Our plants move parts on trains of castored trolleys, and our drivers lose much of each shift walking fixed routes.
We need an autonomous electric tow tug that pulls these trains by itself and can also be led by hand.

1. Tow 3,000 kg of trolleys on a dry, level floor at 2.5 km/h or more. They take 6 % of their weight to start and 2 % to keep rolling.
2. Brake the full train to a stand within 1 m.
3. Take our drawbar eye: 26 mm bore, 40 mm thick, centre 272 mm above the floor. It presses down with up to 50 kg and swings 60° to each side.
4. One person leads it on foot, walking ahead. Letting go must stop it. The hand control must bear 300 N.
5. On its own, it finds its way by walls and columns, over trolleys loaded to 1.8 m.
6. It must detect people at shin height ahead and to both sides, show them where it is heading, and have emergency stops on both sides.
7. No more than 40 mm between floor and body edge, all round, to keep feet out.
8. At most 1.5 m long (hand control stowed), 1.2 m wide, 2.5 m high and 800 kg. Without a train it turns round in a 2.5 m aisle.
9. For delivery by van it must come down to 1.6 m high and be completed on site.
10. Two hours of towing the full train per charge; recharged within 12 hours from a 230 V socket. Two people change the battery without a hoist.
11. Electrics protected to IP44.
12. Two people can push it clear when it has no power.
13. We need 60 a year, at a middle price. The maker is a steel fabrication and machining shop, with no budget for moulds or casting patterns.

The designer's answer:

## What the train asks of the wheel

Starting takes 3,000 × 9.81 × 0.06 = 1,765 N at the hitch. The tug's own rolling adds 700 × 9.81 × 0.02 = 137 N, so the tyre must push with 1,902 N. Once rolling, tug and train take 3,700 × 9.81 × 0.02 = 726 N.

The tug grips only by its weight. I estimate that two thirds of 700 kg, 4,580 N, stand on the driven wheel. The pull at 272 mm height over a 700 mm wheelbase takes off 686 N, and the drawbar's weight another 141 N. That leaves 3,750 N, so a full start needs a friction of 1,902 / 3,750 = 0.5. Dry concrete should give this; a wet floor will not. Weight is therefore useful, up to the 800 kg limit.

## Choices that set the layout

| Choice | Taken | Rejected | Why it loses |
|---|---|---|---|
| Wheels | one steered, driven wheel ahead of two fixed ones | two driven wheels and castors | a second motor, gearbox and brake |
| | | driven rear axle, steered front axle | gains grip under pull, but needs a differential, and a normal steering linkage cannot turn as sharply as the aisle asks |
| Battery | four 6 V AGM blocks | lithium pack | dearer, and the weight it saves must return as ballast |
| Hand steering | tiller with sensors, steering by wire | tiller on the wheel's axis | automatic mode needs a steering motor anyway, and the scanner fills the nose below the tiller |
| Scanner | in a slot round the body | on the front face | its 142 mm depth brings the length to 1,485 mm, and it meets every knock |
| Covers | folded steel | moulded plastic | needs moulds |

With the wheel at 90° the tug turns about the middle of its rear axle. The nose is 1,104 mm from there, so the circle is 2.21 m.

The deck is 19.05 mm plate: 1.08 m² weighs about 160 kg, low down. The batteries, 116 kg, stand on the left and four 25 kg steel plates balance them on the right.

## Driving and stopping

A 24 V, 800 W motor works through two 7:1 stages, 49:1 in all, on a 260 mm rubber wheel.

- Start: 1,902 N × 0.13 m = 247 N m needed; 6.4 × 49 × 0.92 = 288 N m at peak.
- Rolling: 726 × 0.13 = 94 N m needed; 2.55 × 49 × 0.92 = 115 N m rated.
- Speed: 3,000 / 49 = 61 rpm, or 3.0 km/h.

The starting pull is for short bursts only, and a thermistor makes the controller cut back. Within 115 N m the tug tows 2,200 kg up 1 % or 1,500 kg up 2 %.

The spring-applied brake gives 8 × 49 = 392 N m, or 3,015 N. Grip limits this to about 0.5 × 4,580 = 2,290 N, which stops 3,700 kg from 0.83 m/s in 0.56 m. Response time comes on top: 0.44 m / 0.83 m/s leaves 0.53 s for it. A latching lever under the lid releases the brake on a dead tug.

## Turning a loaded wheel on the spot

On a very grippy floor, scrubbing a 90 mm tyre at standstill takes about 0.8 × 4,580 N × 22.5 mm = 82 N m. A 200 W servo motor gives 0.64 × 40 × 92/19 × 0.89 = 110 N m through a 40:1 gearbox and a gear pair, at 92° a second. Range is ±110°, with welded stops at 113°.

The whole drive turns in a 268 mm slewing ring. Its seat is milled into the drive plate, which is welded to the walls only at four tabs, from outside, so that the seat stays flat. There is no steering brake.

## Seeing people, and being seen

The skirt hangs 70 mm below the deck on seven spacers. The scanner looks through that slot, 161 mm above the floor, over 270°; all spacers stand behind its view. It is blind to the rear, so the safety controller forbids reversing in automatic. The edge of its view, running back at 45°, also leaves each side 0.52 m behind the scanner; it would leave the last 0.63 m of body unwatched, though a turn on the spot swings part of it out against a bystander's legs.

So a short-range safety scanner hangs behind each rear corner, 490 mm from the tug's middle. At the same 161 mm it looks forward under the deck's edge, passes the wheel fork with 36 mm to spare, and sees the whole of that stretch, which ends 0.68 m ahead of it. Its arm, bent from 4.76 mm steel, stands in its blind quarter and roofs it. The pair adds to the price and stands out 96 mm behind the body: automatic driving never reverses, but a turn on the spot swings one of them backward, guarded only by its own view, and a tug led by hand can back them into things. To take such knocks and keep feet out, the skirt must be carried out round both, below their view; it is not drawn so yet. At 60° of swing, a trolley's front clears the arm only if it stands 0.47 m or more from the tow pin, so the drawbars must be measured.

An arch carries the navigation laser, whose window starts at 2.20 m. It also carries beacons, a blue spot that lights the floor ahead and red lines at the sides. Two stop buttons sit on the console and two on the arch's posts.

## A tiller that lets go safely

A gas strut returns the tiller upright; at full tilt I estimate 21 N m against 11 N m of weight. Sensors free manual drive only between 15° and 60° of tilt. The strut is oil-damped to 25 mm/s, so that the arm does not slam. From 60° to 15° it extends 19 mm, which takes 0.76 s, or 0.63 m at full speed, so the sprung throttle must stop the tug first.

300 N across the far end of the lowered head, 0.58 m from the swivel axis, puts 2,900 N on the limit pin: 2,900 × 11 mm / 393 mm³ = 81 MPa. The same 300 N pressing down there bends the hollow spindle (25 mm outside, 16 mm bore) with 174 N m / 1,277 mm³ = 136 MPa. Normalised C45 yields at 305 MPa, but the square step at the upper bearing raises the stress: it needs a radius and a fatigue sum. At full lock and full tilt the grip clears the console by only about 30 mm. ISO 13854 asks 25 mm for a finger but 100 mm for a hand, so the swivel stops must act sooner or the console give way.

## Pieces at 60 a year

| Pieces | Material | Process, and what it asks |
|---|---|---|
| Deck, walls, drive plate | S235, 7.94 and 19.05 mm | laser-cut, drilled and tapped where needed, welded; only the ring's seat and the drive plate's two pilots are milled |
| Covers, console | DC01, 1.9 mm | laser-cut, folded or rolled; one inside bend radius, 2.5 mm |
| Skirt bands, scanner arms | S235, 4.76 mm | laser-cut, bent |
| Arch | S235 tube, 44.45 × 3 mm | sawn mitres, drilled in a jig, welded |
| Tow pin, rear axles, spindle, hinge pin | C45 | turned |
| Spindle housing, spacers | 11SMnPb30 | turned |
| Steering gears | C45 | hobbed, module 3 |
| Electrical plate | aluminium 5052, 6.35 mm | laser-cut, tapped; bare, to carry heat |

Motors, gearboxes, wheels, slewing ring, scanners, controllers, tiller head, lamps and slides are bought.

## Leads that turn with the wheel

Six leads are clamped on the steering axis above the motor and again under the arch beam. A free bow of 0.6 m between the clamps takes the steering: 110° / 0.6 m = 183° a metre, which calls for robot cable. The roof's leads part at a plug in each post.

## Building and servicing

The chassis is welded and coated first. Slewing ring, wheel gearbox, motor and steering gear follow, then rear wheels, hitch, ballast, tiller bearing, scanners, skirt and electrics. Battery, covers, console, tiller and arch come last. The roof lifts off at 1,400 mm after three screws in each post, once the sealant round the joints is cut.

The battery tray runs out 300 mm through a side door on slides rated 227 kg a pair. The blocks weigh 29 kg each. Their last 15 mm stay inside the door line, so each is lifted over the tray's 90 mm side and drawn outward.

## Check against the brief

| Need | Verdict |
|---|---|
| 1 Towing | torque met, speed met at 3.0 km/h; grip to be tested |
| 2 Stopping | 0.56 m by calculation, plus response, to be tested |
| 3 Drawbar | eye and height met: 54 mm jaw, 25 mm pin; 50 kg met: 490 N × 68 mm / 2,419 mm³ = 14 MPa in the lower jaw, of 235; the plate stands 68 mm ahead of the pin, clear of the swing; 60° not shown: drawbar length to be measured, 0.47 m needed beside the corner scanners, or their arms must move |
| 4 Hand control | throttle stop, strut return and 300 N to be tested; spindle step and hand room to be changed |
| 5 Navigation | height met, 2.20 m; route finding to be tested |
| 6 People | nose and corner scanners together see ahead and along both whole sides; lights and four stops fitted; fields to be tested |
| 7 Foot gap | 35 mm under the skirt, but not met all round: on the left the deck overhangs it by 36 mm, 190 mm up, and behind it the corner scanners stand out, 95 mm up; the skirt must reach out under all three |
| 8 Size | met: 1,343 × 1,090 × 2,244 mm, circle 2.21 m |
| 8 Mass | 700 kg estimated, to be weighed |
| 9 Delivery | met, 1,400 mm |
| 10 Running time | 4.8 kWh × 0.8 / 1.05 kW = 3.7 h on paper; less at this current, to be tested |
| 10 Charging | 160 Ah / 25 A = 6.4 h plus topping up, to be tested |
| 10 Battery change | met, in 29 kg blocks |
| 11 IP44 | to be tested |
| 12 Pushing | brake release fitted; force to be tested |
| 13 Volume and price | no moulds or patterns of our own; price not costed |

design.py (build123d, millimetres) builds the pieces and their assembly, and ends with product, the parts list, where each made piece names the folder of its shop programs. Its other words: bodies: what moves as one, the first standing still; joins: how the copies of a body hold; joints: a tree, each at 0 in the pose drawn; stops: copies that meet at the end of a range; loops: pins that close a linkage; couples: gears, screws, belts and cables; followers: pushed along until they touch; rolls: how it runs on the floor; cables: drawn only; order: each copy with the way it comes from, and how far; show: about six seconds of the product at work; along: threaded on before the wire is fixed; slings: cloth or cord fast to two bodies; carries: the load of its use; yearly: how many are made in a year; spec: the ratings, loads, sizes and flows of such a product; drives: what moves each axis; tools: tool points with their payload; unit: two parts of one bought reducer or screw. Part 1 of 6:

FILE: design.py
"""Autonomous electric tow tug of the 3,000 kg class: one steered drive wheel, a steer-by-wire tiller and a sensor arch."""
import math
from functools import cache

from build123d import *


UP, DOWN, FRONT, BACK, LEFT, RIGHT = (0, 0, 1), (0, 0, -1), (0, -1, 0), (0, 1, 0), (-1, 0, 0), (1, 0, 0)
SIDES = (-1, 1)
ON = (Align.CENTER, Align.CENTER, Align.MIN)
UNDER = (Align.CENTER, Align.CENTER, Align.MAX)


def sin(degrees):
    return math.sin(math.radians(degrees))


def cos(degrees):
    return math.cos(math.radians(degrees))


def tan(degrees):
    return math.tan(math.radians(degrees))


def seat(x, y, z, out=UP, across=None):
    """A place on a face, with its z axis pointing out of that face."""
    return Location(Plane((x, y, z), x_dir=across, z_dir=out))


def raised(places, height):
    return [place * Pos(0, 0, height) for place in places]


def behind(places, depth):
    """The same holes, seen from the far face."""
    return [place * Pos(0, 0, -depth) * Rot(180, 0, 0) for place in places]


def within(frame, places):
    return [frame * place for place in places]


def bolt_circle(diameter, count, z=0, start=0):
    return [Rot(0, 0, start + 360 * k / count) * Pos(diameter / 2, 0, z) for k in range(count)]


def corners(width, length, z=0):
    return [Pos(i * width / 2, j * length / 2, z) for i in SIDES for j in SIDES]


# ---------------------------------------------------------------- stock
SHEET, SHEET_R = 1.9, 2.5  # covers, and their inside bend radius
GAUGE, GAUGE_R = 3.04, 4  # brackets, tray and tiller arm
BAND, BAND_R = 4.76, 6  # skirt
PLATE, THICK, SLAB = 7.94, 12.7, 19.05
RELIEF = 2
EDGE_BREAK = 0.4  # x 45 degrees, ground on the cut edges that a hand meets; small pieces are tumbled
SQUEEZE = 0.6  # of the weather seals, which are drawn free
PITCH = {3: 0.5, 4: 0.7, 5: 0.8, 6: 1, 8: 1.25, 10: 1.5, 12: 1.75, 16: 2, 20: 2.5}
CLEAR = {3: 3.4, 4: 4.5, 5: 5.5, 6: 6.6, 8: 9, 10: 11, 12: 13.5, 16: 17.5}
CLINCH = {3: (4.2, 6.3, 1.5), 5: (6.4, 8.7, 2), 6: (8.7, 11, 4)}  # hole, body diameter, body height
RIVET_NUT = {4: (6, 9), 5: (7, 10), 6: (9, 11)}  # hole, length when set
STUD_FLANGE, STUD_L = 0.8, 12  # weld stud M6 to ISO 13918
STUD_FLANGE_D, EARTH_FLANGE_D = 7.5, 13  # the earthing stud's wide flange is the lug's bare seat

# ---------------------------------------------------------------- body: its datum is on the floor, midway between the front corners
HALF = 520
REAR = 1040
SWEEP = 20  # of the V front
NOSE_R, NOSE_HALF, NOSE_FOOT, NOSE_TOP = 200, 200, 196, 626
PANEL_END, WAIST, LAP = 170, 612, 20  # the console starts at the waist and laps the panels
RETURN_X = 455  # where the panels end at the rear
FOOT_FLANGE, FOOT_HOLE = 30, 19
DECK_Z = 190
DECK_TOP = DECK_Z + SLAB
LEDGE, LEDGE_END = 36, 860
SKIRT_FOOT, SKIRT_TOP, SKIRT_NOSE_R = 35, 120, 80
SKIRT_SEAM = 120
SPACER_D, SPACER_L = 30, DECK_Z - SKIRT_TOP
HATCH_HALF, HATCH_Z, HATCH_R, HATCH_LAP = 172, (368, 582), 20, 26
SLOT_HALF, SLOT_Z, SLOT_SAG, SLOT_CROWN = 61, (279, 321), 18, 6


def vee(x, out=0.0):
    """The point of the V front at x, moved out square to the face."""
    return x + math.copysign(1, x) * out * sin(SWEEP), (abs(x) - HALF) * tan(SWEEP) - out * cos(SWEEP)


def tip(out=0.0):
    return 0, -HALF * tan(SWEEP) - out / cos(SWEEP)


def corner(side, out=0.0):
    return side * (HALF + out), out * tan(SWEEP) - out / cos(SWEEP)


def on_vee(x, z, out=0.0):
    side = math.copysign(1, x)
    return seat(*vee(x, out), z, (side * sin(SWEEP), -cos(SWEEP), 0), (cos(SWEEP), side * sin(SWEEP), 0))


NOSE_SCREWS = [on_vee(s * 184, z, SHEET) for s in SIDES for z in (282, 530)]
HATCH_SCREWS = [on_vee(s * 159, z, 2 * SHEET) for s in SIDES for z in (396, 554)]
CONSOLE_SCREWS = [on_vee(s * x, WAIST + LAP / 2, SHEET) for s in SIDES for x in (228, 396)]
CONSOLE_SCREWS += [seat(s * (HALF + SHEET), y, WAIST + LAP / 2, (s, 0, 0)) for s in SIDES for y in (200, 570, 940)]
FOOT_SCREWS = [Pos(*vee(s * x, -FOOT_HOLE), DECK_TOP + SHEET) for s in SIDES for x in (270, 440)]
FOOT_SCREWS += [Pos(s * (HALF - FOOT_HOLE), y, DECK_TOP + SHEET) for s, y in ((-1, 900), (-1, 975), (1, 90), (1, 490), (1, 970))]
REAR_SCREW_X = RETURN_X + 18
REAR_SCREWS = [seat(s * REAR_SCREW_X, REAR + SHEET, z, BACK) for s in SIDES for z in (245, 575)]
TOP_REAR_SCREWS = [seat(s * REAR_SCREW_X, REAR + SHEET, WAIST + LAP / 2, BACK) for s in SIDES]
PANEL_NUTS = NOSE_SCREWS + CONSOLE_SCREWS + REAR_SCREWS + TOP_REAR_SCREWS
SPACERS = [Pos(s * 290, y, SKIRT_TOP) for s in SIDES for y in (220, 600, 980)] + [Pos(0, 8, SKIRT_TOP)]  # all behind the scanner's 270 degrees
INLET, INLET_SIZE = seat(-HALF, 937, 400, LEFT, FRONT), (27.4, 19.4, 20)  # on a panel that stays on in service
PANEL_EARTH, TOOTHED_WASHER = seat(SHEET + STUD_FLANGE - HALF, 937, 325, RIGHT, DOWN), (6.4, 11, 0.7)
INLET_SCREWS = [Pos(s * 20, 0, 3) for s in SIDES]  # IEC 60320 C14
SERVICE_HALF, SERVICE_TOP = 438, 785  # the rear top's opening
GASKET = (3, 2)  # of the fuse hatch, free and squeezed
FUSE_HATCH_HALF, FUSE_HATCH_Y, FUSE_HATCH_Z, FUSE_HATCH_LIP = SERVICE_HALF + 27, REAR + SHEET + GASKET[1], (WAIST - 26, SERVICE_TOP + 29), 14
FUSE_HATCH_PITCH = 226
LINTEL_SCREWS = [seat(k * FUSE_HATCH_PITCH, FUSE_HATCH_Y + SHEET, z, BACK) for z, row in ((SERVICE_TOP + LAP / 2, range(-2, 3)), (655, (-2, 2))) for k in row]
SILL_SCREWS = [seat(k * FUSE_HATCH_PITCH, FUSE_HATCH_Y + SHEET, WAIST - 1 - LAP / 2, BACK) for k in (-1, 0, 1)]
FUSE_HATCH_SCREWS = LINTEL_SCREWS + SILL_SCREWS
DRIP_RAIL_Z, DRIP_RAIL_OUT = (SERVICE_TOP + 18, SERVICE_TOP + 39), 24
VENT_SIZE, VENT_CUTOUT, LOUVRE_PITCH = (296, 90, 1.5), (250, 68), 17  # 80 cm2 free each, where EN 62485-3 asks for 74 low and 74 high
VENTS = [seat(-HALF, 431, 275, LEFT, FRONT), *(seat(s * (HALF + SHEET), 400, 770, (s, 0, 0), (0, s, 0)) for s in SIDES), seat(-290, REAR + SHEET, 360, BACK, LEFT)]
DOOR_VENT, CHEEK_VENTS, REAR_VENT = VENTS[0], VENTS[1:3], VENTS[3]
VENT_SCREWS = [Pos(s * 138, 0, VENT_SIZE[2]) for s in SIDES]

# ---------------------------------------------------------------- console
SLOPE, SLOPE_Z = 30, 704  # its height over the front corners
RISER_Y, SEAM_Z, TOP = 150, 822, 838
LID_END, SEAM_GAP, LIP_H = 550, 2, 15
LIP_X = HALF + 2 * SHEET + SHEET_R  # the lid and the rear top lap over the cheeks
RECESS = ((196, -114), (58, 55))  # the right half of the tiller's recess, in plan
BUTTON_HOLE = 22.3  # IEC 60947-5-1
DISPLAY_SIZE, DISPLAY_CUTOUT, DISPLAY_FLANK = (134, 112), (96, 84), 10
DISPLAY_STUDS = [Pos(s * 56, 0, 0) for s in SIDES]
DISPLAY_H, DISPLAY_SOCKET = 10, seat(0, 0, -28, DOWN)
DISPLAY_KEYS = [Pos(17 * k, -36, DISPLAY_H) for k in range(-2, 3)]
COLLAR_H, CONTACT_L, LEGEND = 11, 44, (60, 1)


def on_slope(x, y):
    return Location((x, y, SLOPE_Z + y * tan(SLOPE)), (SLOPE, 0, 0))


def under_slope(y):
    return SLOPE_Z + y * tan(SLOPE) - SHEET / cos(SLOPE)


STOPS = [on_slope(s * 473, 22) for s in SIDES]
START_BUTTON, KEY_SWITCH, RESET_BUTTON, DISPLAY = on_slope(240, 66), on_slope(240, 18), on_slope(-237, -12), on_slope(332, 30)
SAFETY_BUTTONS, PUSH_BUTTONS = [*STOPS, KEY_SWITCH], [START_BUTTON, RESET_BUTTON]
LID_HINGE = dict(length=50, width=30, leaf=2, knuckle=6, screw=3, holes=(7.5, 17))
LID_HINGES = [seat(s * 484, RISER_Y, SEAM_Z, FRONT, UP) for s in SIDES]
LID_AXIS, LID_RANGE = seat(0, RISER_Y - LID_HINGE["knuckle"] / 2, SEAM_Z, RIGHT), 110
LID_LOCK = seat(0, LID_END - 30, TOP, UP, BACK)

# ---------------------------------------------------------------- battery door
DOOR_Y, DOOR_TOP, DOOR_GAP = (31, 846), 592, 2  # the opening
DOOR_HINGE = dict(length=44, width=44, leaf=5, knuckle=12, screw=5, holes=(13, 13))
DOOR_HINGES = [seat(-HALF, DOOR_Y[0] + DOOR_GAP / 2, z, LEFT, BACK) for z in (304, 549)]
LOCK = seat(-HALF, DOOR_Y[1] - 32, 430, LEFT, BACK)
LOCKS, LOCK_D, LOCK_FLATS = [LOCK, LID_LOCK], 19, 16
LOCK_L, CAM_DEPTH = 12, 12.05
CAM_RAMP, CAM_RAMP_ANGLE = 7, 20  # the cam's wings draw the door on to its seal
CAM_SCREW = seat(0, 0, -CAM_DEPTH - 2, DOWN)
STRIKE, STRIKE_H = seat(SHEET - HALF, DOOR_Y[1] + 4, 525, LEFT, BACK), 90


def hinge_holes(leaf, holes, sides=SIDES, **_):
    return [Pos(i * holes[0], j * holes[1], leaf) for i in sides for j in SIDES]


RISER_HINGE_SCREWS = [hinge * hole for hinge in LID_HINGES for hole in hinge_holes(sides=(-1,), **LID_HINGE)]
LID_HINGE_SCREWS = [hinge * hole for hinge in LID_HINGES for hole in hinge_holes(sides=(1,), **LID_HINGE)]
POST_HINGE_SCREWS = [hinge * hole for hinge in DOOR_HINGES for hole in hinge_holes(sides=(-1,), **DOOR_HINGE)]
DOOR_HINGE_SCREWS = [hinge * hole for hinge in DOOR_HINGES for hole in hinge_holes(sides=(1,), **DOOR_HINGE)]

# ---------------------------------------------------------------- steered drive, about the steering axis at the floor
DRIVE_Y, DRIVE_D, TYRE_W, RIM_D = 220, 260, 90, 200
DRIVE = Pos(0, DRIVE_Y, 0)
AXLE = seat(0, 0, DRIVE_D / 2, RIGHT, BACK)
STEER_RANGE, STEER_STOP = 110, 113
SPUR_RATIO, BEVEL_RATIO, PLANET_RATIO, LAYSHAFT_X = 7, 7, 40, 84
LAYSHAFT = Pos(LAYSHAFT_X, 0, 0)
MODULE, RING_TEETH, PINION_TEETH, BACKLASH = 3, 92, 19, 0.15
CENTRES = MODULE * (RING_TEETH + PINION_TEETH) / 2
GEAR_Z, SPIGOT_D, SPIGOT_TOP = 325, 160, 352
WELL_D, GUARD_Z, GUARD_SCREWS = 356, 306, bolt_circle(228, 3, SHEET, 60)
RING_Z, RING_H, RING_STEP, RING_D, RACE_D, RING_PILOT = GEAR_Z + SLAB, 35, 5, 268, 219, 228
BRIDGE_Z = RING_Z + RING_H + RING_STEP
BRIDGE_TOP, BRIDGE_Y = BRIDGE_Z + THICK, (-175, 225)
BRIDGE_TABS, TAB_W, BRIDGE_TOOLING = (-110, 160), 60, corners(310, 290, THICK)
RING_SEAT_D = RING_D + 16  # milled flat into the plate's underside
MOTOR_Z, MOTOR_D, MOTOR_FLANGE_D, MOTOR_FLANGE, MOTOR_L = RING_Z + RING_H, 150, 210, 30, 195
MOTOR = DRIVE * Pos(0, 0, MOTOR_Z)
MOTOR_SHAFT_D, MOTOR_SHAFT_Z, INPUT_PRESS = 14, 322, 0.02  # the input pinion is pressed on until the shaft's end meets the floor of its bore
INPUT_BEARING, INPUT_BEARING_Z, INPUT_PLAY = (20, 42, 12), 326, 0.02  # 6004, tight on the pinion; its outer ring slides into the case
BRAKE, BRAKE_L = MOTOR * Pos(0, 0, MOTOR_L), 42.8
ENCODER = BRAKE * Pos(0, 0, BRAKE_L)
ENCODER_L, BRAKE_SOCKET = 26, Pos(0, -45, BRAKE_L)
MOTOR_TERMINALS = [Pos(s * 18, -61, MOTOR_L) for s in SIDES]
MOTOR_PAD, PAD_SIZE = seat(6 - MOTOR_D / 2, 0, MOTOR_L - 16, LEFT, FRONT), (60, 32)  # a flat on the end shield, for the lead bracket
PAD_SCREWS = [MOTOR_PAD * Pos(s * 18, 0, BAND) for s in SIDES]
RELEASE, RELEASE_RANGE, YOKE_HALF = Pos(0, 0, 30), 25, 52  # the brake's hand release
THERMISTOR_SOCKET, ENCODER_SOCKETS = Pos(62, 0, MOTOR_L), [Pos(s * 11, 6, ENCODER_L) for s in SIDES]
INNER_CIRCLE = 186
INNER_BOLTS = bolt_circle(INNER_CIRCLE, 8, start=22.5)
CASE_BOLTS, CASE_BOLT_SINK = [Rot(0, 0, angle) * Pos(INNER_CIRCLE / 2, 0) for angle in (0, 135, 225)], 11  # they hold the gearbox while the motor is off
DOWEL, DOWEL_SEAT, DOWEL_HOLE = (8, 50), 12, 8.2  # one clocks ring gear and slewing ring on the gearbox, the other motor and stop ring on the slewing ring
CASE_DOWEL, MOTOR_DOWEL = (Pos(0, s * INNER_CIRCLE / 2) for s in SIDES)
OUTER_BOLTS = bolt_circle(248, 6)
WHEEL_BOLTS = behind(bolt_circle(90, 5), 12)
BRAKE_SCREWS = bolt_circle(90, 3, BRAKE_L, 90)
ENCODER_SCREWS = bolt_circle(68, 2, 3)
FINGER_W, FINGER_R, STOP_BLOCK = 24, 162, 30
STEER_STOPS = [DRIVE * Rot(0, 0, s * STEER_STOP) * Pos(s * (FINGER_W + STOP_BLOCK) / 2, -152, BRIDGE_TOP) for s in SIDES]
CENTRE_SENSOR = Pos(0, -154, THICK)
STEERING = DRIVE * Pos(0, CENTRES, BRIDGE_TOP)
STEERING_PILOT, STEERING_L, SERVO_L = 68, 105, 115
STEERING_SCREWS = corners(72, 72, 10)
SERVO = STEERING * Pos(0, 0, STEERING_L)
SERVO_SCREWS = corners(50, 50, 7)
SERVO_SOCKETS = bolt_circle(28, 3, SERVO_L)  # power, and the encoder's two outputs
PINION_W, PINION_BORE, KEY = 23, 20, 6  # key 6 x 6 to DIN 6885
KEYWAY = PINION_BORE / 2 + 2.8
PINION_DROP = BRIDGE_TOP - GEAR_Z + 2
PINION = STEERING * Pos(0, 0, -PINION_DROP) * Rot(0, 0, 90)

# ---------------------------------------------------------------- chassis
WALL_X = 190  # inner faces
WALL_OUT = WALL_X + PLATE
SHELF_TOP = 620
WALL_TOP = SHELF_TOP - PLATE
BEAM_Y, BEAM_Z = (515, 715), TOP - SHEET - 2 * THICK
LID_RESTS, REST_SCREWS = [Pos(s * 170, LID_END + 1, BEAM_Z + THICK) for s in SIDES], [Pos(s * 80, 15, THICK + SHEET) for s in SIDES]
TOP_SCREWS = [rest * screw for rest in LID_RESTS for screw in REST_SCREWS]
CHECK_X, WEBBING = 320, (25, 1.5)
CHECK_ENDS = [Pos(CHECK_X, BEAM_Y[0] + 20, BEAM_Z + THICK), seat(CHECK_X, 400, TOP - SHEET - STUD_FLANGE, DOWN)]
CLAMP_H, CLAMP_L, CLAMP_BORE, INSERT_SQUEEZE = 42, 30, 28, 1  # DIN 3015, group 4
LEAD_CLAMP = seat(0, BEAM_Y[1] - 19, BEAM_Z, DOWN, RIGHT)
DRIVE_CLAMP = seat(-CLAMP_H / 2, 0, 336, RIGHT, BACK)  # over the motor, on the steering axis
LEAD_CLAMPS = [LEAD_CLAMP, MOTOR * DRIVE_CLAMP]
CLAMP_INSERTS = [seat(*(clamp * Pos(0, 0, CLAMP_H / 2)).position, out, RIGHT) for clamp, out in zip(LEAD_CLAMPS, (BACK, UP))]
DRIVE_LEADS = {"motor 1": (9, -6.5, -2), "motor 2": (9, 6.5, -2), "brake": (4, 0, -10), "encoder": (5, -6, 7.5), "wheel speed": (5, 1, 8), "thermistor": (3, 7.5, 6.5)}  # diameter, place in the insert
LOOM_BOW = 120  # slack, sideways
CLAMP_SCREWS = [Pos(s * 20, 0, CLAMP_H) for s in SIDES]
TROUGH_W, TROUGH_Y, TROUGH_Z = 56, (70, 720), 438
DECK_EARTH, LUG_T = Pos(-290, 960, DECK_TOP), 0.8
BULKHEAD_Y, TAIL_TOP = 830, 340
WHEEL_X, WHEEL_Y, WHEEL_D, WHEEL_W, WHEEL_HUB, AXLE_D = 410, 920, 200, 50, 60, 25
SHIM = (AXLE_D, 35, 1)  # DIN 988, picked to fill the welded fork
FORK_GAP, CHEEK_L, WHEEL_SLOT = WHEEL_HUB + 2 * SHIM[2], 150, (WHEEL_W + 10, 130)
FORK_W = FORK_GAP + 2 * THICK
AXLE_HEAD, AXLE_THREAD, AXLE_PLAY = (32, 10, 27), (20, 32), 0.05  # diameter, height, flats; size, length
WHEELS = [seat(s * WHEEL_X, WHEEL_Y, WHEEL_D / 2, (-s, 0, 0), BACK) for s in SIDES]  # the axles draw inward, under the skirt
CHEEKS = [seat(s * WHEEL_X + x, WHEEL_Y, WHEEL_D / 2, RIGHT, BACK) for s in SIDES for x in (-FORK_W / 2, FORK_GAP / 2)]
HITCH_Z, HITCH_PLATE, JAW_GAP, JAW_W, JAW_REACH = 272, (190, 120), 54, 90, 68
HITCH = seat(0, REAR, HITCH_Z, BACK, LEFT)
HITCH_BOLTS = corners(144, 70, THICK)
TOW_Y = REAR + THICK + JAW_REACH
JAWS = [Pos(0, TOW_Y, HITCH_Z + z) for z in (-JAW_GAP / 2 - THICK, JAW_GAP / 2)]
TOW_PIN_D, TOW_PIN_L, TOW_KNOB_D, TOW_KNOB_H = 25, 115, 40, 44
TOW_PIN, LINCH_PIN, LINCH_L = JAWS[1] * Pos(0, 0, THICK), seat(TOW_PIN_D / 2, 0, -95, RIGHT, UP), 34
BALLAST_SIZE, BALLAST_COUNT, BALLAST = (270, 640), 4, Pos(345, 420, DECK_TOP)
BALLAST_BOLTS = [Pos(0, s * 240, 0) for s in SIDES]
BLOCK = (260, 180, 250)  # 6 V 200 Ah, BCI group GC2
TRAY_SIZE, TRAY_H, TRAY_END_H = (BLOCK[0] + 3 + 2 * GAUGE, 4 * BLOCK[1] + 6 + 2 * GAUGE), 90, 130
TRAY_PLAY, TRAY_LIFT = 3, 10  # from the chassis wall, and over the deck
TRAY = Pos(-WALL_OUT - TRAY_PLAY - TRAY_SIZE[0] / 2, 431, DECK_TOP + TRAY_LIFT)
BLOCKS = [TRAY * Pos(0, (k - 1.5) * (BLOCK[1] + 1.2), GAUGE) * Rot(0, 0, 180 * k) for k in range(4)]
POLES = [Pos(s * 90, 0, BLOCK[2]) for s in SIDES]
POLE_D, POLE_FUSE, POLE_FUSE_H = 22, BLOCKS[0] * POLES[1], 36
SLIDE_L, SLIDE_H, SLIDE_T, SLIDE_TRAVEL, SLIDE_WEBS = 305, 76.2, 19.1, 300, (7, 3)  # the usual 3 x 3/4 inch section; webs of the outer and the inner member
SLIDE_TAB = (2.5, 20)  # end stops
SLIDES = [seat(-19, s * TRAY_SIZE[1] / 2, 48, (0, s, 0), RIGHT) for s in SIDES]
SLIDE_INNER_SCREWS = [Pos(x, 0, SLIDE_WEBS[1]) for x in (-90, 20, 125)]
SLIDE_OUTER_SCREWS = [Pos(x, 0, SLIDE_T + PLATE) for x in (-130, -10, 105)]
TRAY_SCREWS = [slide * screw for slide in SLIDES for screw in SLIDE_INNER_SCREWS]
BAY_SCREWS = [TRAY * slide * screw for slide in SLIDES for screw in SLIDE_OUTER_SCREWS]
BAY_Y = [(TRAY * slide * Pos(0, 0, SLIDE_T)).position.Y for slide in SLIDES]  # the faces that carry the slides, welded against a spacer jig
BAY_X, BAY_CHEEK_TOP = -500, 320
WELD_NUT, WELD_NUT_PILOT = (6, 11, 5), 8  # thread, flats, height and pilot to DIN 929
TRAY_NUTS = [seat(0, s * TRAY_SIZE[1] / 2, TRAY_END_H - 18, (0, s, 0)) for s in SIDES]
STRAP_SCREWS = raised(TRAY_NUTS, WELD_NUT[2] + GAUGE)
KEEPER_PIN_D, KEEPER_GRIP, KEEPER_TIP, KEEPER_BALL, OVER_BALLS = 10, 30, 9.6, 3.8, 12  # ball lock pin; its grip runs from the shoulder to the balls
KEEPER_SHOULDER, KEEPER_HANDLE, KEEPER_BUTTON_D, KEEPER_PRESS = (14, 2.5), (15, 40, 15), 8, 3
KEEPER_BALLS = [seat(s * (OVER_BALLS - KEEPER_BALL) / 2, 0, -KEEPER_GRIP - KEEPER_BALL / 2, (s, 0, 0)) for s in SIDES]
KEEPER_FLOAT, KEEPER_LIFT = 0.6, 48  # the balls lock so far under the deck
KEEPER = TRAY * Pos(-TRAY_SIZE[0] / 2, 0, KEEPER_GRIP - KEEPER_FLOAT - GAUGE - SLAB - TRAY_LIFT)
KEEPER_PIN, KEEPER_HOLE, DECK_PIN_HOLE = Pos(-20, 0, GAUGE), 10.2, 10.5
HANDLE_D, HANDLE_SPAN, HANDLE_H, HANDLE_R = 9.525, 140, 40, 20
HANDLES = [TRAY * seat(-TRAY_SIZE[0] / 2, s * 240, TRAY_H - 20, LEFT, BACK) for s in SIDES] + [seat(0, LID_END - 140, TOP, UP, BACK)]
SCANNER, SCANNER_R, SCANNER_BACK = Pos(0, -108, 128), 62, 80
HOOD_H, SCANNER_SOCKET = 66, Pos(40, 60, 186)
BEZEL_T = 1.5
BEZEL_SCREWS = [Rot(0, 0, angle) * seat(0, -SCANNER_R - BEZEL_T, z, FRONT) for angle, z in ((-58, 176), (0, 139), (58, 176))]
SCANNER_SCREWS = [seat(s * 40, SCANNER_BACK + GAUGE, z, BACK) for s in SIDES for z in (130, 175)]
BRACKET_SCREWS = [Pos(s * 62, SCANNER_BACK + 30, DECK_TOP + GAUGE - SCANNER.position.Z) for s in SIDES]
CORNER_SIZE, CORNER_HOOD_Z = (80, 86), 46  # of the corner scanners: width and height, and where the hood starts
CORNER_SCANNERS = [seat(s * 490, REAR + 48, 95, UP, (-s, 0, 0)) for s in SIDES]  # their backs face inward; they scan at the nose scanner's height
CORNER_SCREWS = [seat(CORNER_SIZE[0] / 2 + BAND, y, z, RIGHT) for y in (-26, 26) for z in (12, 34)]
CORNER_SOCKET = seat(CORNER_SIZE[0] / 2, 0, 23, RIGHT)
SCANNER_ARM_SCREWS = [seat(s * x, REAR - 22, DECK_Z - BAND, DOWN) for s in SIDES for x in (474, 506)]
DECK_GLANDS = [Pos(s * 420, REAR - 22, DECK_TOP) for s in SIDES]
SCANNER_INPUTS = {"left scanner": (-43, -10), "right scanner": (-73, -10)}  # between the safety controller's two rows of sockets

# ---------------------------------------------------------------- electrical plate, facing the rear cover
GEAR_PLATE, GEAR_PLATE_T = (880, 380), 6.35
ELECTRICS = seat(0, BULKHEAD_Y + PLATE + GEAR_PLATE_T, 550, BACK, LEFT)
GEAR_PLATE_SCREWS = [Pos(s * 140, y, 0) for s in SIDES for y in (-172, -34)]
UNIT_FLANGE, SOCKET_H = 4, 10
UNITS = {  # place on the plate, size, sockets along the upper and the lower edge
    "Main fuse": ((406, 110), (56, 110, 30), ("battery", "contactor"), ("fuse block",)),
    "Contactor": ((341, 110), (70, 110, 60), ("coil", "out"), ("in",)),
    "Second contactor": ((268, 110), (70, 110, 60), ("steering", "coil"), ("in", "out")),
    "Fuse block": ((350, 10), (110, 80, 35), ("battery", "key", "contactor", "relay minus"), ("charger", "converter", "steering", "traction logic", "steering logic")),
    "Traction controller": ((143, 80), (170, 180, 55), ("plus", "minus", "motor 1", "motor 2", "thermistor", "encoder"),
                            ("relay minus", "charger minus", "converter minus", "steering minus", "logic", "torque off", "CAN")),
    "Steering controller": ((-2, 95), (110, 150, 45), ("motor", "encoder", "swivel"), ("plus", "minus", "logic", "CAN out", "torque off", "CAN in")),
    "Safety controller": ((-172, 105), (220, 120, 90),
                          ("left station", "left stop", "brake", "wheel speed", "steering angle", "centre", "swivel", "tilt", "tiller head", "scanner", "reset", "key", "start",
                           "right stop", "right station"),
                          ("contactor", "second contactor", "charger", "traction", "steering", "supply", "lamps", "computer")),
    "Navigation computer": ((-357, 105), (140, 120, 55), ("display",), ("supply", "safety", "Ethernet", "CAN")),
    "Charger": ((295, -105), (240, 140, 70), ("plus", "minus", "inhibit"), ("mains",)),
    "Converter": ((55, -105), (100, 110, 40), ("plus", "minus", "safety", "computer"), ("Ethernet", "lamps")),
    "Ethernet switch": ((-255, -105), (90, 110, 35), ("laser", "computer", "radio"), ("supply",)),
    "Radio": ((-345, -105), (60, 110, 30), ("Ethernet", "antenna"), ()),
    "Horn": ((-410, -105), (44, 80, 40), ("supply",), ()),
}
BOARD, BOARD_SIZE, BOARD_T, PILLAR_H = Pos(-100, -105, 10), (140, 90), 1.6, 10
BOARD_HOLES = corners(BOARD_SIZE[0] - 10, BOARD_SIZE[1] - 10) + [Pos(-s * 13, s * 25) for s in SIDES]
LAMP_OUTPUTS = ("horn", "right beacon", "left beacon", "right line", "left line", "blue spot", "green lamp", "clear lamp")
BOARD_TERMINALS = {**{name: (13.5 * (k - 3.5), 38) for k, name in enumerate(LAMP_OUTPUTS)}, "supply": (48, -38), "control": (-20, -38)}
BATTERY_PLUG = seat(-400, BAY_Y[1], 555, FRONT, LEFT)  # pulls apart toward the door
PLUG_SCREWS = [Pos(-25, y, 26) for y in (-14, 14)]  # through the fixed half
PLUG_L = 100


def unit_place(name):
    return ELECTRICS * Pos(*UNITS[name][0], 0)


def unit_screws(name):
    width, height, _ = UNITS[name][1]
    return corners(width - 20, height - 14, UNIT_FLANGE) if width > 120 else [Pos(0, s * (height / 2 - 7), UNIT_FLANGE) for s in SIDES]


def unit_sockets(name):
    """Each socket's place, by its use; a row of more than eight is staggered."""
    _, (width, height, depth), upper, lower = UNITS[name]
    return {use: Pos(((len(row) - 1) / 2 - k) * min(28, width / len(row) - 1), edge * (height / 2 - 26 - 20 * (k % 2) * (len(row) > 8)), depth)
            for edge, row in ((1, upper), (-1, lower)) for k, use in enumerate(row)} | {
                use: Pos(x, y, depth) for use, (x, y) in SCANNER_INPUTS.items() if name == "Safety controller"}


UNIT_SCREWS = [Pos(*UNITS[name][0], 0) * screw for name in UNITS for screw in unit_screws(name)]

# ---------------------------------------------------------------- tiller
TILLER_Y, TABLE_Z, TABLE_D, PIN_Z = -90, 628, 166, 660
TILT_RANGE, SWIVEL_RANGE = 70, 90
TABLE = Pos(0, TILLER_Y, TABLE_Z)
ARM = Pos(0, TILLER_Y, PIN_Z)
PIN_H = PIN_Z - TABLE_Z - PLATE
HOUSING = Pos(0, TILLER_Y, WALL_TOP)
BEARING, BEARING_GAP = (25, 47, 12), 40  # 6005-2RS
JOURNAL = BEARING[0] - 0.01  # g6: the load turns with the inner rings, so the spindle slides in by hand
SEAT_L = 2 * BEARING[2] + BEARING_GAP
INNER_SPACER, SPACER_LEAD = (25.4, 31), 1.5  # bore and outside; lead-in for the spindle
SPINDLE_BEARINGS = [HOUSING * Pos(0, 0, z) for z in (-SEAT_L, -BEARING[2])]
HOUSING_D, HOUSING_L, HOUSING_FLANGE, HOUSING_LIP = 70, SEAT_L + 6, (98, 8), 42
NECK_D, NECK_H = 58, PLATE + 1.5  # the housing's neck is its pilot in the shelf, and lifts the seal out of the wet
SPINDLE_SEAL = (30, BEARING[1], 7)  # DIN 3760 AS
BORE_GROOVE, BORE_CLIP = (49.5, 1.85), (4.4, 1.75)  # DIN 472, 47, over the upper bearing; the ring's width and thickness
NOSE_HOLE = TABLE_D - 16
HOUSING_SCREWS = behind(bolt_circle(84, 4, start=45), HOUSING_FLANGE[1])
ANGLE_SENSOR, ANGLE_SENSOR_L = HOUSING * Pos(0, 0, -HOUSING_L), 22
ANGLE_SCREWS = behind(bolt_circle(59, 2), ANGLE_SENSOR_L)
ANGLE_HUB_L = ANGLE_SENSOR_L + 9
ANGLE_SET_SCREW = seat(0, -JOURNAL / 2 - 4, 4.5 - ANGLE_HUB_L, FRONT)
ANGLE_SOCKETS = [Rot(0, 0, s * 16) * seat(0, HOUSING_D / 2, -ANGLE_SENSOR_L / 2, BACK) for s in SIDES]
SPINDLE_FLANGE, SPINDLE_SHOULDER, SPINDLE_BORE = (62, 6), (SPINDLE_SEAL[0], TABLE_Z - WALL_TOP), 16
SEAL_LEAD = (0.9, 2.4)  # on the shoulder, for the seal's lips
SPINDLE_L = SPINDLE_SHOULDER[1] + HOUSING_L + ANGLE_HUB_L + 1
CLIP_GROOVE = (23.9, 1.3)  # DIN 471, 25
CLIP_Z = -SPINDLE_SHOULDER[1] - SEAT_L
SPINDLE_SCREWS = behind(bolt_circle(46, 4, start=45), SPINDLE_FLANGE[1])
HEAD_WAY, TILT_WAY = (0, -3.5), (-1, 4)  # where the two leads pass down the spindle
HEAD_LEAD_D, TILT_LEAD_D = 6, 3
LIMIT_R, LIMIT_PIN = 60, (15.875, 22)  # swivel stop pin ahead, centre detent behind
DETENT = TABLE * Pos(0, LIMIT_R, -0.3)
DIMPLE_DEPTH, DIMPLE_ANGLE = 1.6, 118  # sunk by the point of a drill; the ball leaves it at 1.7 N m
ARM_W, ARM_D, ARM_L, ARM_TAIL = 100, 45, 372, 20
ARM_CRANK, CRANK_Z, ARM_HEEL = 40, 64, 12  # the arm stands behind its pin, so that at full lock and full tilt it passes a finger's room over the console
ARM_FACE, ARM_BACK = ARM_CRANK - ARM_D / 2, ARM_CRANK + ARM_D / 2
WEB_Y = ARM_BACK - GAUGE
DOUBLER_Y, DOUBLER_L = 19.5, 50
DOUBLER = seat(0, DOUBLER_Y, DOUBLER_L / 2 - ARM_TAIL, BACK, RIGHT)
LUG_X, PIN_D, BUSH_D, PIN_PLAY = 30, 16, 18, 0.04
PIN_L, PIN_THREAD = ARM_W - 0.1, (8, 18, 24)  # size, tapped depth, drilled depth
LUGS = [seat(x, 0, 0, RIGHT, BACK) for x in (-LUG_X - THICK, LUG_X)]
LUG_SCREWS = [seat(s * (LUG_X + THICK / 2), y, 0, DOWN) for s in SIDES for y in (-14, 12)]
BUSHES = [seat(s * (LUG_X + THICK), 0, 0, (s, 0, 0)) for s in SIDES]
PIN_ENDS = [seat(s * ARM_W / 2, 0, 0, (s, 0, 0)) for s in SIDES]
COVER_Z, COVER_LEG, COVER_PLAY = (29, 355), 32, 0.5  # the play is a side's, for two coats of powder and the brake's scatter
COVER_LEG_Z = 88
APRON_RISE = math.degrees(math.atan2(CRANK_Z - COVER_Z[0], ARM_CRANK))
APRON = Location((0, -ARM_D / 2, COVER_Z[0]), (APRON_RISE, 0, 0))  # the cover's lower edge; y runs up its slant
TONGUE_L, TONGUE_PLAY = 10, 1  # the cover's narrow strip beside the strut rests by a tongue in a step of the right cheek
HEAD_SCREWS = [seat(s * 28, ARM_CRANK + j * ARM_D / 2, 330, (0, j, 0)) for j in SIDES for s in SIDES]
COVER_SCREWS = [seat(s * ARM_W / 2, ARM_CRANK - 3, 250, (s, 0, 0)) for s in SIDES]
COVER_NUTS = raised(COVER_SCREWS, -GAUGE - COVER_PLAY)
CLIP_SCREW = seat(-28, ARM_FACE, 180, FRONT, RIGHT)
STRUT_X, STRUT_SLOT, STUD_RISE, EAR_H = 22.5, (20, 138), 11, 9
STUD_COLLAR = (10, 3.85)  # flats and height
STRUT_FOOT, STRUT_HEAD = Vector(STRUT_X, -22, EAR_H - PIN_H), Vector(STRUT_X, WEB_Y - EAR_H, 173)
STRUT_WAY = (STRUT_HEAD - STRUT_FOOT).normalized()
STRUT_AXIS = seat(0, 0, STUD_RISE, RIGHT)
STRUT_ENDS = [seat(*(ball - Vector(STUD_RISE, 0, 0)), RIGHT, STRUT_WAY * way) for ball, way in ((STRUT_FOOT, 1), (STRUT_HEAD, -1))]
EARS = [seat(*(ball - Vector(STUD_RISE + PLATE, 0, 0)), RIGHT, across) for ball, across in ((STRUT_FOOT, BACK), (STRUT_HEAD, UP))]
TILT_SENSOR, TILT_SENSOR_T = LUGS[0] * Pos(0, 0, THICK), 9  # round the hinge pin, on the left lug
TILT_SENSOR_SCREWS = [Pos(*spot, TILT_SENSOR_T) for spot in ((-10, 15), (-1, -18))]
TILT_LEVER_SCREW = seat(TILT_SENSOR_T + 5 - LUG_X, DOUBLER_Y + PLATE, 0, BACK)  # ties the sensor's rotor to the arm
HEAD_W, HEAD_LEAN, THROTTLE_Z, BELLY_Z, BELLY_TRAVEL = 415, 10, 176, 199, 5
HEAD_ON_ARM = Location((0, ARM_CRANK - 8, 365), (HEAD_LEAN, 0, 0))
HEAD = ARM * HEAD_ON_ARM
SPEED_SWITCHES = [Location((s * 84, 8, 106), (0, s * 25, 0)) for s in SIDES]

# ---------------------------------------------------------------- arch
TUBE, TUBE_WALL, TUBE_R = 44.45, 3, 4
SLEEVE, SLEEVE_WALL, SLEEVE_R, SLEEVE_Z = 34.925, 4.76, 6, (-100, 70)
SLEEVE_SHIFT, SLEEVE_LEAD = (TUBE - 2 * TUBE_WALL - SLEEVE) / 2, 35  # the screws draw it into the post's front inner corner; its tip is sawn aslant
POST_X, POST_Y = 448, 722
KNEE_Z, JOINT_Z, NECK_Z = 966, 1400, 1745
LEG_LEAN, ROOF_LEAN, ROOF_PITCH = 30, 45, 32
SHOULDER, PEAK_X = 274, 79  # on the tubes' centre line, in the roof's plane
PEAK = SHOULDER + (POST_X - PEAK_X) * tan(ROOF_PITCH)
ROOF = Location((0, POST_Y, NECK_Z), (90 + ROOF_LEAN, 0, 0))  # y runs up the roof, z out of its underside
FOOT_Y = POST_Y - (KNEE_Z - TOP + SHEET) * tan(LEG_LEAN)
FEET, FOOT_SIZE, FOOT_BORE = [Pos(s * POST_X, FOOT_Y, TOP - SHEET) for s in SIDES], (110, 120), 34
FOOT_BOLTS = corners(78, 88)
SLEEVES = [Pos(s * POST_X, POST_Y, JOINT_Z) for s in SIDES]
SLEEVE_FRONT = seat(0, -TUBE / 2, -51, FRONT)
SLEEVE_INNER = {s: [seat(-s * TUBE / 2, 0, z, (-s, 0, 0)) for z in (-20, -76)] for s in SIDES}
SLEEVE_UPPER_SCREWS, SLEEVE_LOWER_SCREWS = ([sleeve * SLEEVE_INNER[s][k] for s, sleeve in zip(SIDES, SLEEVES)] for k in range(2))
SLEEVE_PLACES = [sleeve * Rot(0, 0, turn) * Pos(SLEEVE_SHIFT, -SLEEVE_SHIFT) for sleeve, turn in zip(SLEEVES, (0, -90))]
ARCH_PLUG, ARCH_PLUGS = (26, 75), raised(SLEEVES, -225)  # the roof's leads part here; their slack lets the plug come out of the post
STATIONS = [seat(s * (POST_X + TUBE / 2), POST_Y, 1239, (s, 0, 0), (0, s, 0)) for s in SIDES]
STATION_SCREWS, STATION_BUTTON = [Pos(0, s * 55, 7) for s in SIDES], Pos(0, 26, 12)
STATION_NUTS = [station * Pos(0, screw.position.Y) for station in STATIONS for screw in STATION_SCREWS]
PROJECTOR_MOUNTS = [seat(s * (POST_X + TUBE / 2), POST_Y, 1611, (s, 0, 0), BACK) for s in SIDES]
PROJECTOR_SCREWS, PROJECTOR_OUT, PROJECTOR_TILT, LEAD_RISE = [Pos(x, 0, GAUGE) for x in (-10, 4)], 38, 20, 66
PROJECTOR_NUTS = raised([mount * screw for mount in PROJECTOR_MOUNTS for screw in PROJECTOR_SCREWS], -GAUGE)
PROJECTOR_TOP, PROJECTOR_BACK = 32, 24
PROJECTOR_PIVOT, PROJECTOR_BOSS = seat(PROJECTOR_BACK, 0, PROJECTOR_OUT, RIGHT), seat(0, PROJECTOR_BACK, 0, BACK)
PROJECTORS = [Location((s * (POST_X + TUBE / 2 + PROJECTOR_OUT), POST_Y, mount.position.Z), (0, -s * PROJECTOR_TILT, 0)) for s, mount in zip(SIDES, PROJECTOR_MOUNTS)]
LEAD_HOLES = [Pos(0, 0, LEAD_RISE) * mount for mount in PROJECTOR_MOUNTS]
STALK_D, STALK_WALL, BEACON_Z, BEACON_SOCKET = 15.875, 1.5, 2044, 16
STALK_FEET = [ROOF * seat(s * 438, 226, -TUBE / 2, DOWN) for s in SIDES]
STALK_L = BEACON_Z + BEACON_SOCKET - STALK_FEET[0].position.Z
BEACONS = [Pos(foot.position.X, foot.position.Y, BEACON_Z) for foot in STALK_FEET]
STALK_FLANGE_D = 54
BEACON_SCREW = seat(0, STALK_D / 2 + 16, BEACON_SOCKET / 2, BACK)
GUSSET_FOOT, GUSSET_FACE = 392, TUBE / 2 + SHEET
GUSSET_SCREWS = [Pos(s * x, y, GUSSET_FACE) for s in SIDES for x, y in ((94, 500), (198, 416))]
RIDGE_SCREWS = [Pos(s * 36, 494, GUSSET_FACE) for s in SIDES]
GUSSET_NUTS = within(ROOF, raised(GUSSET_SCREWS + RIDGE_SCREWS, -SHEET))
STROBE, STROBE_SCREWS = Pos(-132, 424, GUSSET_FACE), [Pos(s * 28, 0, 16) for s in SIDES]
LAMP_SCREWS = [Pos(s * 36, 432, GUSSET_FACE + GAUGE) for s in SIDES]
LAMP_LEADS = Pos(0, 462, GUSSET_FACE)
LAMP_SHELF = Pos(0, 340, 1952)
GREEN_SCREWS = behind([Pos(s * 28, -16, 0) for s in SIDES], GAUGE)
SPOT = Pos(0, 56, -GAUGE)
SPOT_DIP = 20  # it lights the floor 5 m ahead
SPOT_AXIS, GREEN_BASE = seat(0, 0, -40, (0, -cos(SPOT_DIP), -sin(SPOT_DIP))), 30
ANTENNA = ROOF * seat(130, PEAK + TUBE / 2 / cos(ROOF_PITCH) - (130 - PEAK_X) * tan(ROOF_PITCH), 0, (sin(ROOF_PITCH), cos(ROOF_PITCH), 0))
PLINTH, PLINTH_SIZE = Pos((ROOF * Pos(0, PEAK + TUBE / 2 - TUBE_R, -TUBE / 2)).position), (150, 70, 62)
LASER = Pos(0, -31, 28)
LASER_H = 40
LASER_SCREWS = [seat(s * 21, 31 + SHEET, 12, BACK) for s in SIDES]
LASER_SOCKET = seat(0, 31 + SHEET, 10, BACK)
PLINTH_LEAD = Pos(0, 462, TUBE_R + SHEET - TUBE / 2)


def arch_line(side):
    """The corners of the arch's centre line, from one foot over the ridge to the far shoulder."""
    x = side * POST_X
    roof = [(ROOF * Pos(*point)).position for point in ((x, SHOULDER), (side * PEAK_X, PEAK), (-side * PEAK_X, PEAK), (-x, SHOULDER))]
    return [Vector(x, FOOT_Y, TOP - SHEET), *(Vector(x, POST_Y, z) for z in (KNEE_Z, JOINT_Z, NECK_Z)), *roof]


POST_PORT, RAFTER_PORT, GUSSET_PORT = 12, 25, 20  # grommeted cable holes
LEG, LOWER_POST, UPPER_POST, STAY, RAFTER, RIDGE = range(6)


def tube_place(index, side):
    start, end = arch_line(side)[index:index + 2]
    return seat(*start, end - start, RIGHT if index < RAFTER else Plane(ROOF).z_dir)


LEG_PORT, LEG_PLUGS = 20, [tube_place(LEG, s) * seat(0, -TUBE / 2, 14, FRONT) for s in SIDES]  # the looms are drawn round the foot through these


# ================================================================ shared features
def holes(places, diameter, depth):
    with Locations(*places):
        Cylinder(diameter / 2, depth, align=UNDER, mode=Mode.SUBTRACT)


def disc(diameter, z0, z1, mode=Mode.ADD, at=Pos()):
    with Locations(at * Pos(0, 0, z0)):
        Cylinder(diameter / 2, z1 - z0, align=ON, mode=mode)


def outline(*points):
    """A polygon; a point's third number rounds that corner."""
    flat = [tuple(point[:2]) for point in points]
    area = sum(a[0] * b[1] - a[1] * b[0] for a, b in zip(flat, flat[1:] + flat[:1]))
    with BuildSketch() as shape:
        Polygon(*(flat if area > 0 else flat[::-1]), align=None)
        for x, y, *radius in points:
            if radius:
                fillet(shape.vertices().sort_by_distance((x, y, 0))[0], radius[0])
    return shape.sketch


def symmetric(*points):
    """An outline from its right half."""
    return outline(*points, *((-x, *rest) for x, *rest in reversed(points) if x))


def rounded(width, length, radius):
    with BuildSketch() as shape:
        RectangleRounded(width, length, radius)
    return shape.sketch


def folded(points, thickness, *radii):
    """The section of a bent sheet: one face follows the points, and the metal lies to their left. The radii are inside; the last one repeats."""
    line = [Vector(*point) for point in points]
    ways = [(b - a).normalized() for a, b in zip(line, line[1:])]
    lefts = [Vector(-way.Y, way.X) for way in ways]
    face, back = [], []
    for k, (point, before, after) in enumerate(zip(line, lefts[:1] + lefts, lefts + lefts[-1:])):
        other = point + (before + after) * (thickness / (1 + before.dot(after)))
        face.append([point.X, point.Y])
        back.append([other.X, other.Y])
        if 0 < k < len(line) - 1:
            radius, turns_left = radii[min(k, len(radii)) - 1], before.cross(after).Z > 0
            face[-1].append(radius + thickness * turns_left)
            back[-1].append(radius + thickness * (not turns_left))
    return outline(*face, *reversed(back))


def prism(sketch, start, end, plane=Plane.XY, mode=Mode.ADD):
    """Extrudes a sketch between two heights over a plane."""
    extrude(plane.offset(start) * sketch, amount=end - start, dir=plane.z_dir, mode=mode)


def turned(*points, at=Pos(), mode=Mode.ADD):
    """Revolves an outline of (radius, z) points."""
    revolve(at * (Plane.XZ * outline(*points)), Axis(at), mode=mode)


def ring(bore, outside, height):
    with BuildPart() as part:
        disc(outside, 0, height)
        disc(bore, 0, height, Mode.SUBTRACT)
    return part.part


def mirrored(piece):
    with BuildPart() as part:
        mirror(piece, Plane.YZ)
    return part.part


def gear(teeth):
    """An involute spur gear of 20 degrees, with a tooth on +x."""
    pitch_r = MODULE * teeth / 2
    base_r, root_r, tip_r = pitch_r * cos(20), pitch_r - 1.25 * MODULE, pitch_r + MODULE

    def involute(radius):
        angle = math.acos(min(base_r / radius, 1))
        return math.degrees(math.tan(angle) - angle)

    def flank(radius, side, middle=0):
        angle = middle + side * (90 / teeth - math.degrees(BACKLASH / 2 / pitch_r) + involute(pitch_r) - involute(radius))
        return radius * cos(angle), radius * sin(angle)

    first = max(base_r, root_r)
    radii = [first + (tip_r - first) * (k / 4) ** 1.5 for k in range(5)]
    with BuildLine() as tooth:
        for side in SIDES:
            ThreePointArc(*(flank(radius, side) for radius in radii[:3]))
            ThreePointArc(*(flank(radius, side) for radius in radii[2:]))
            if first > root_r:
                Line(flank(root_r, side), flank(first, side))
        Line(flank(tip_r, -1), flank(tip_r, 1))
        Line(flank(root_r, 1), flank(root_r, -1, 360 / teeth))
    return Face(Wire([Rot(0, 0, 360 * k / teeth) * edge for k in range(teeth) for edge in tooth.wire().order_edges()]))

# ================================================================ chassis: MIG-welded plate
def make_deck():  # its edge stands free over the scan gap, where a toe jack lifts the tug for a change of wheels
    notch = SCANNER_R + 2
    with BuildPart() as deck:
        prism(outline(vee(-notch, -0.5), (-notch, -26, 4), (notch, -26, 4), vee(notch, -0.5), (HALF, 0, 4), (HALF, REAR, 4), (-HALF, REAR, 4),
                      (-HALF, LEDGE_END + LEDGE, 10), (-HALF - LEDGE, LEDGE_END, 10), (*vee(-HALF - LEDGE), 4)), DECK_Z, DECK_TOP)
        disc(WELL_D, DECK_Z, DECK_TOP, Mode.SUBTRACT, DRIVE)  # the drive swings in here
        for side in SIDES:  # wheel slots
            prism(Pos(side * WHEEL_X, WHEEL_Y) * rounded(*WHEEL_SLOT, 10), DECK_Z, DECK_TOP, mode=Mode.SUBTRACT)
        tapped_holes = {6: [DECK_EARTH, *FOOT_SCREWS], 8: within(SCANNER, BRACKET_SCREWS) + SCANNER_ARM_SCREWS, 12: SPACERS + DECK_GLANDS, 16: within(BALLAST, BALLAST_BOLTS)}
        for size, places in {**tapped_holes, DECK_PIN_HOLE: [KEEPER * KEEPER_PIN]}.items():
            holes([Pos(place.position.X, place.position.Y, DECK_TOP) for place in places], size, SLAB)
    return deck.part


def make_chassis_wall():
    eye = (460, 690)  # lifting point over the centre of mass
    with BuildPart() as wall:
        with BuildSketch():
            add(outline((-95, DECK_TOP), (REAR - SLAB, DECK_TOP), (REAR - SLAB, TAIL_TOP), (BULKHEAD_Y, TAIL_TOP), (BULKHEAD_Y, WALL_TOP), (BEAM_Y[1] - 10, WALL_TOP, 20),
                        (BEAM_Y[1] - 10, BEAM_Z), (BEAM_Y[0] + 10, BEAM_Z), (eye[0] - 45, eye[1] + 30, 40), (eye[0] - 45, WALL_TOP, 20), (-95, WALL_TOP)))
            with Locations(eye):
                Circle(20, mode=Mode.SUBTRACT)
            with Locations((190, 510), (560, 480)):
                RectangleRounded(220, 130, 30, mode=Mode.SUBTRACT)
            with Locations(*((DRIVE_Y + y, BRIDGE_TOP - SLAB / 2 + 0.3) for y in BRIDGE_TABS)):
                Rectangle(TAB_W + 0.8, SLAB + 0.6, mode=Mode.SUBTRACT)
        extrude(amount=PLATE)
    return wall.part


def drive_plate_blank():
    under = THICK - SLAB
    with BuildPart() as plate:
        with BuildSketch(Plane.XY.offset(under)):
            add(symmetric((WALL_X, BRIDGE_Y[0]), (WALL_X, BRIDGE_Y[1])))
            with Locations(*((0, y) for y in BRIDGE_TABS)):
                Rectangle(2 * WALL_OUT, TAB_W)
        extrude(amount=SLAB)
        disc(RING_PILOT, under, THICK, Mode.SUBTRACT)
        disc(STEERING_PILOT, under, THICK, Mode.SUBTRACT, Pos(0, CENTRES))
        holes(raised(OUTER_BOLTS, THICK), CLEAR[10], SLAB)
        holes(BRIDGE_TOOLING, CLEAR[6], SLAB)
        holes(within(Pos(0, CENTRES, THICK), STEERING_SCREWS), 6, 2 * SLAB)
        holes([CENTRE_SENSOR], 12, SLAB)
    return plate.part


def make_drive_plate():  # welded only at its four tabs, from outside the walls, so that the milled seat stays flat
    with BuildPart() as plate:
        add(drive_plate_blank())
        disc(RING_SEAT_D, THICK - SLAB, 0, Mode.SUBTRACT)
    return plate.part


def make_steering_stop():
    with BuildPart() as stop:
        prism(rounded(STOP_BLOCK, STOP_BLOCK, 2), 0, SLAB)
    return stop.part


def make_tiller_shelf():
    with BuildPart() as shelf:
        with BuildSketch():
            add(symmetric((28, -82, 20), (WALL_OUT + 8, -19, 3), (WALL_OUT + 8, 120, 3)))
            Circle(NECK_D / 2 + 0.3, mode=Mode.SUBTRACT)
            with BuildLine(mode=Mode.PRIVATE):
                sweep_of_pin = CenterArc((0, 0), LIMIT_R, 270 - SWIVEL_RANGE + 0.4, 2 * SWIVEL_RANGE - 0.8)
            SlotArc(sweep_of_pin, LIMIT_PIN[0] + 1, mode=Mode.SUBTRACT)
        extrude(amount=PLATE)
        holes(HOUSING_SCREWS, 6, 20)
        holes([Pos(0, LIMIT_R, PLATE)], 8, PLATE)
    return shelf.part


def make_bulkhead():
    with BuildPart() as bulkhead:
        top, foot = WALL_TOP - ELECTRICS.position.Z, TAIL_TOP - ELECTRICS.position.Z
        prism(symmetric((WALL_OUT + 10, foot, 3), (WALL_OUT + 10, top, 3)), -PLATE, 0)
        holes(GEAR_PLATE_SCREWS, 8, PLATE)
    return bulkhead.part


def make_rear_plate():
    with BuildPart() as plate:
        prism(symmetric((WALL_OUT + 10, DECK_TOP - HITCH_Z), (WALL_OUT + 10, TAIL_TOP - HITCH_Z, 3)), -SLAB, 0)
        holes(HITCH_BOLTS, 12, THICK + SLAB)
    return plate.part


def make_arch_beam():
    with BuildPart() as beam:
        prism(symmetric((HALF - 8, BEAM_Y[0], 5), (HALF - 8, BEAM_Y[1], 5)), BEAM_Z, BEAM_Z + THICK)
        prism(Pos(0, FOOT_Y - 5) * rounded(300, 70, 30), BEAM_Z, TOP, mode=Mode.SUBTRACT)
        prism(rounded(100, 110, 10), -3 * THICK, 0, Plane(LID_LOCK), Mode.SUBTRACT)
        holes([CHECK_ENDS[0], *within(LEAD_CLAMP, raised(CLAMP_SCREWS, -CLAMP_H))], 6, THICK)
        holes(FEET, FOOT_BORE, 2 * THICK)
        holes([foot * bolt for foot in FEET for bolt in FOOT_BOLTS], 10, 2 * THICK)
    return beam.part


def make_lid_rest():
    with BuildPart() as rest:
        prism(rounded(200, 56, 4), 0, THICK)
        holes(REST_SCREWS, 6, SHEET + THICK)
    return rest.part


def make_cable_trough():  # keeps the looms off the steered drive
    with BuildPart() as trough:
        prism(folded([(-TROUGH_W, 30), (-TROUGH_W, 0), (0, 0), (0, 30)], SHEET, SHEET_R), -TROUGH_Y[1], -TROUGH_Y[0], Plane.XZ)
    return trough.part


def make_wheel_well():
    return ring(WELL_D, WELL_D + 2 * SHEET, GUARD_Z + 6 - DECK_TOP)


def make_gear_guard():  # turns in the well, and keeps spray and fingers from the steering gears
    with BuildPart() as guard:
        add(ring(MOTOR_FLANGE_D + 1, WELL_D - 6, SHEET))
        holes(GUARD_SCREWS, CLEAR[5], SHEET)
    return guard.part


def make_wheel_cover():  # keeps a rear wheel's spray from the electrics
    with BuildPart() as cover:
        prism(rounded(WHEEL_SLOT[0] + 20, WHEEL_SLOT[1] + 20, 10), 0, SHEET)
    return cover.part


def make_wheel_cheek():
    with BuildPart() as cheek:
        prism(symmetric((30, -32, 20), (CHEEK_L / 2, DECK_Z - WHEEL_D / 2)), 0, THICK)
        disc(AXLE_D, 0, THICK, Mode.SUBTRACT)
    return cheek.part


def axle_profile():
    """Radius and height from the threaded tip to the head's top."""
    (head_d, head_h, _), (thread_d, thread_l) = AXLE_HEAD, AXLE_THREAD
    shank_r, shank_l = (AXLE_D - AXLE_PLAY) / 2, FORK_W - 3
    return [(thread_d / 2 - 2, -shank_l - thread_l), (thread_d / 2, 2 - shank_l - thread_l), (thread_d / 2, -shank_l), (shank_r - 1, -shank_l), (shank_r, 1 - shank_l), (shank_r, 0),
            (head_d / 2, 0), (head_d / 2, head_h)]
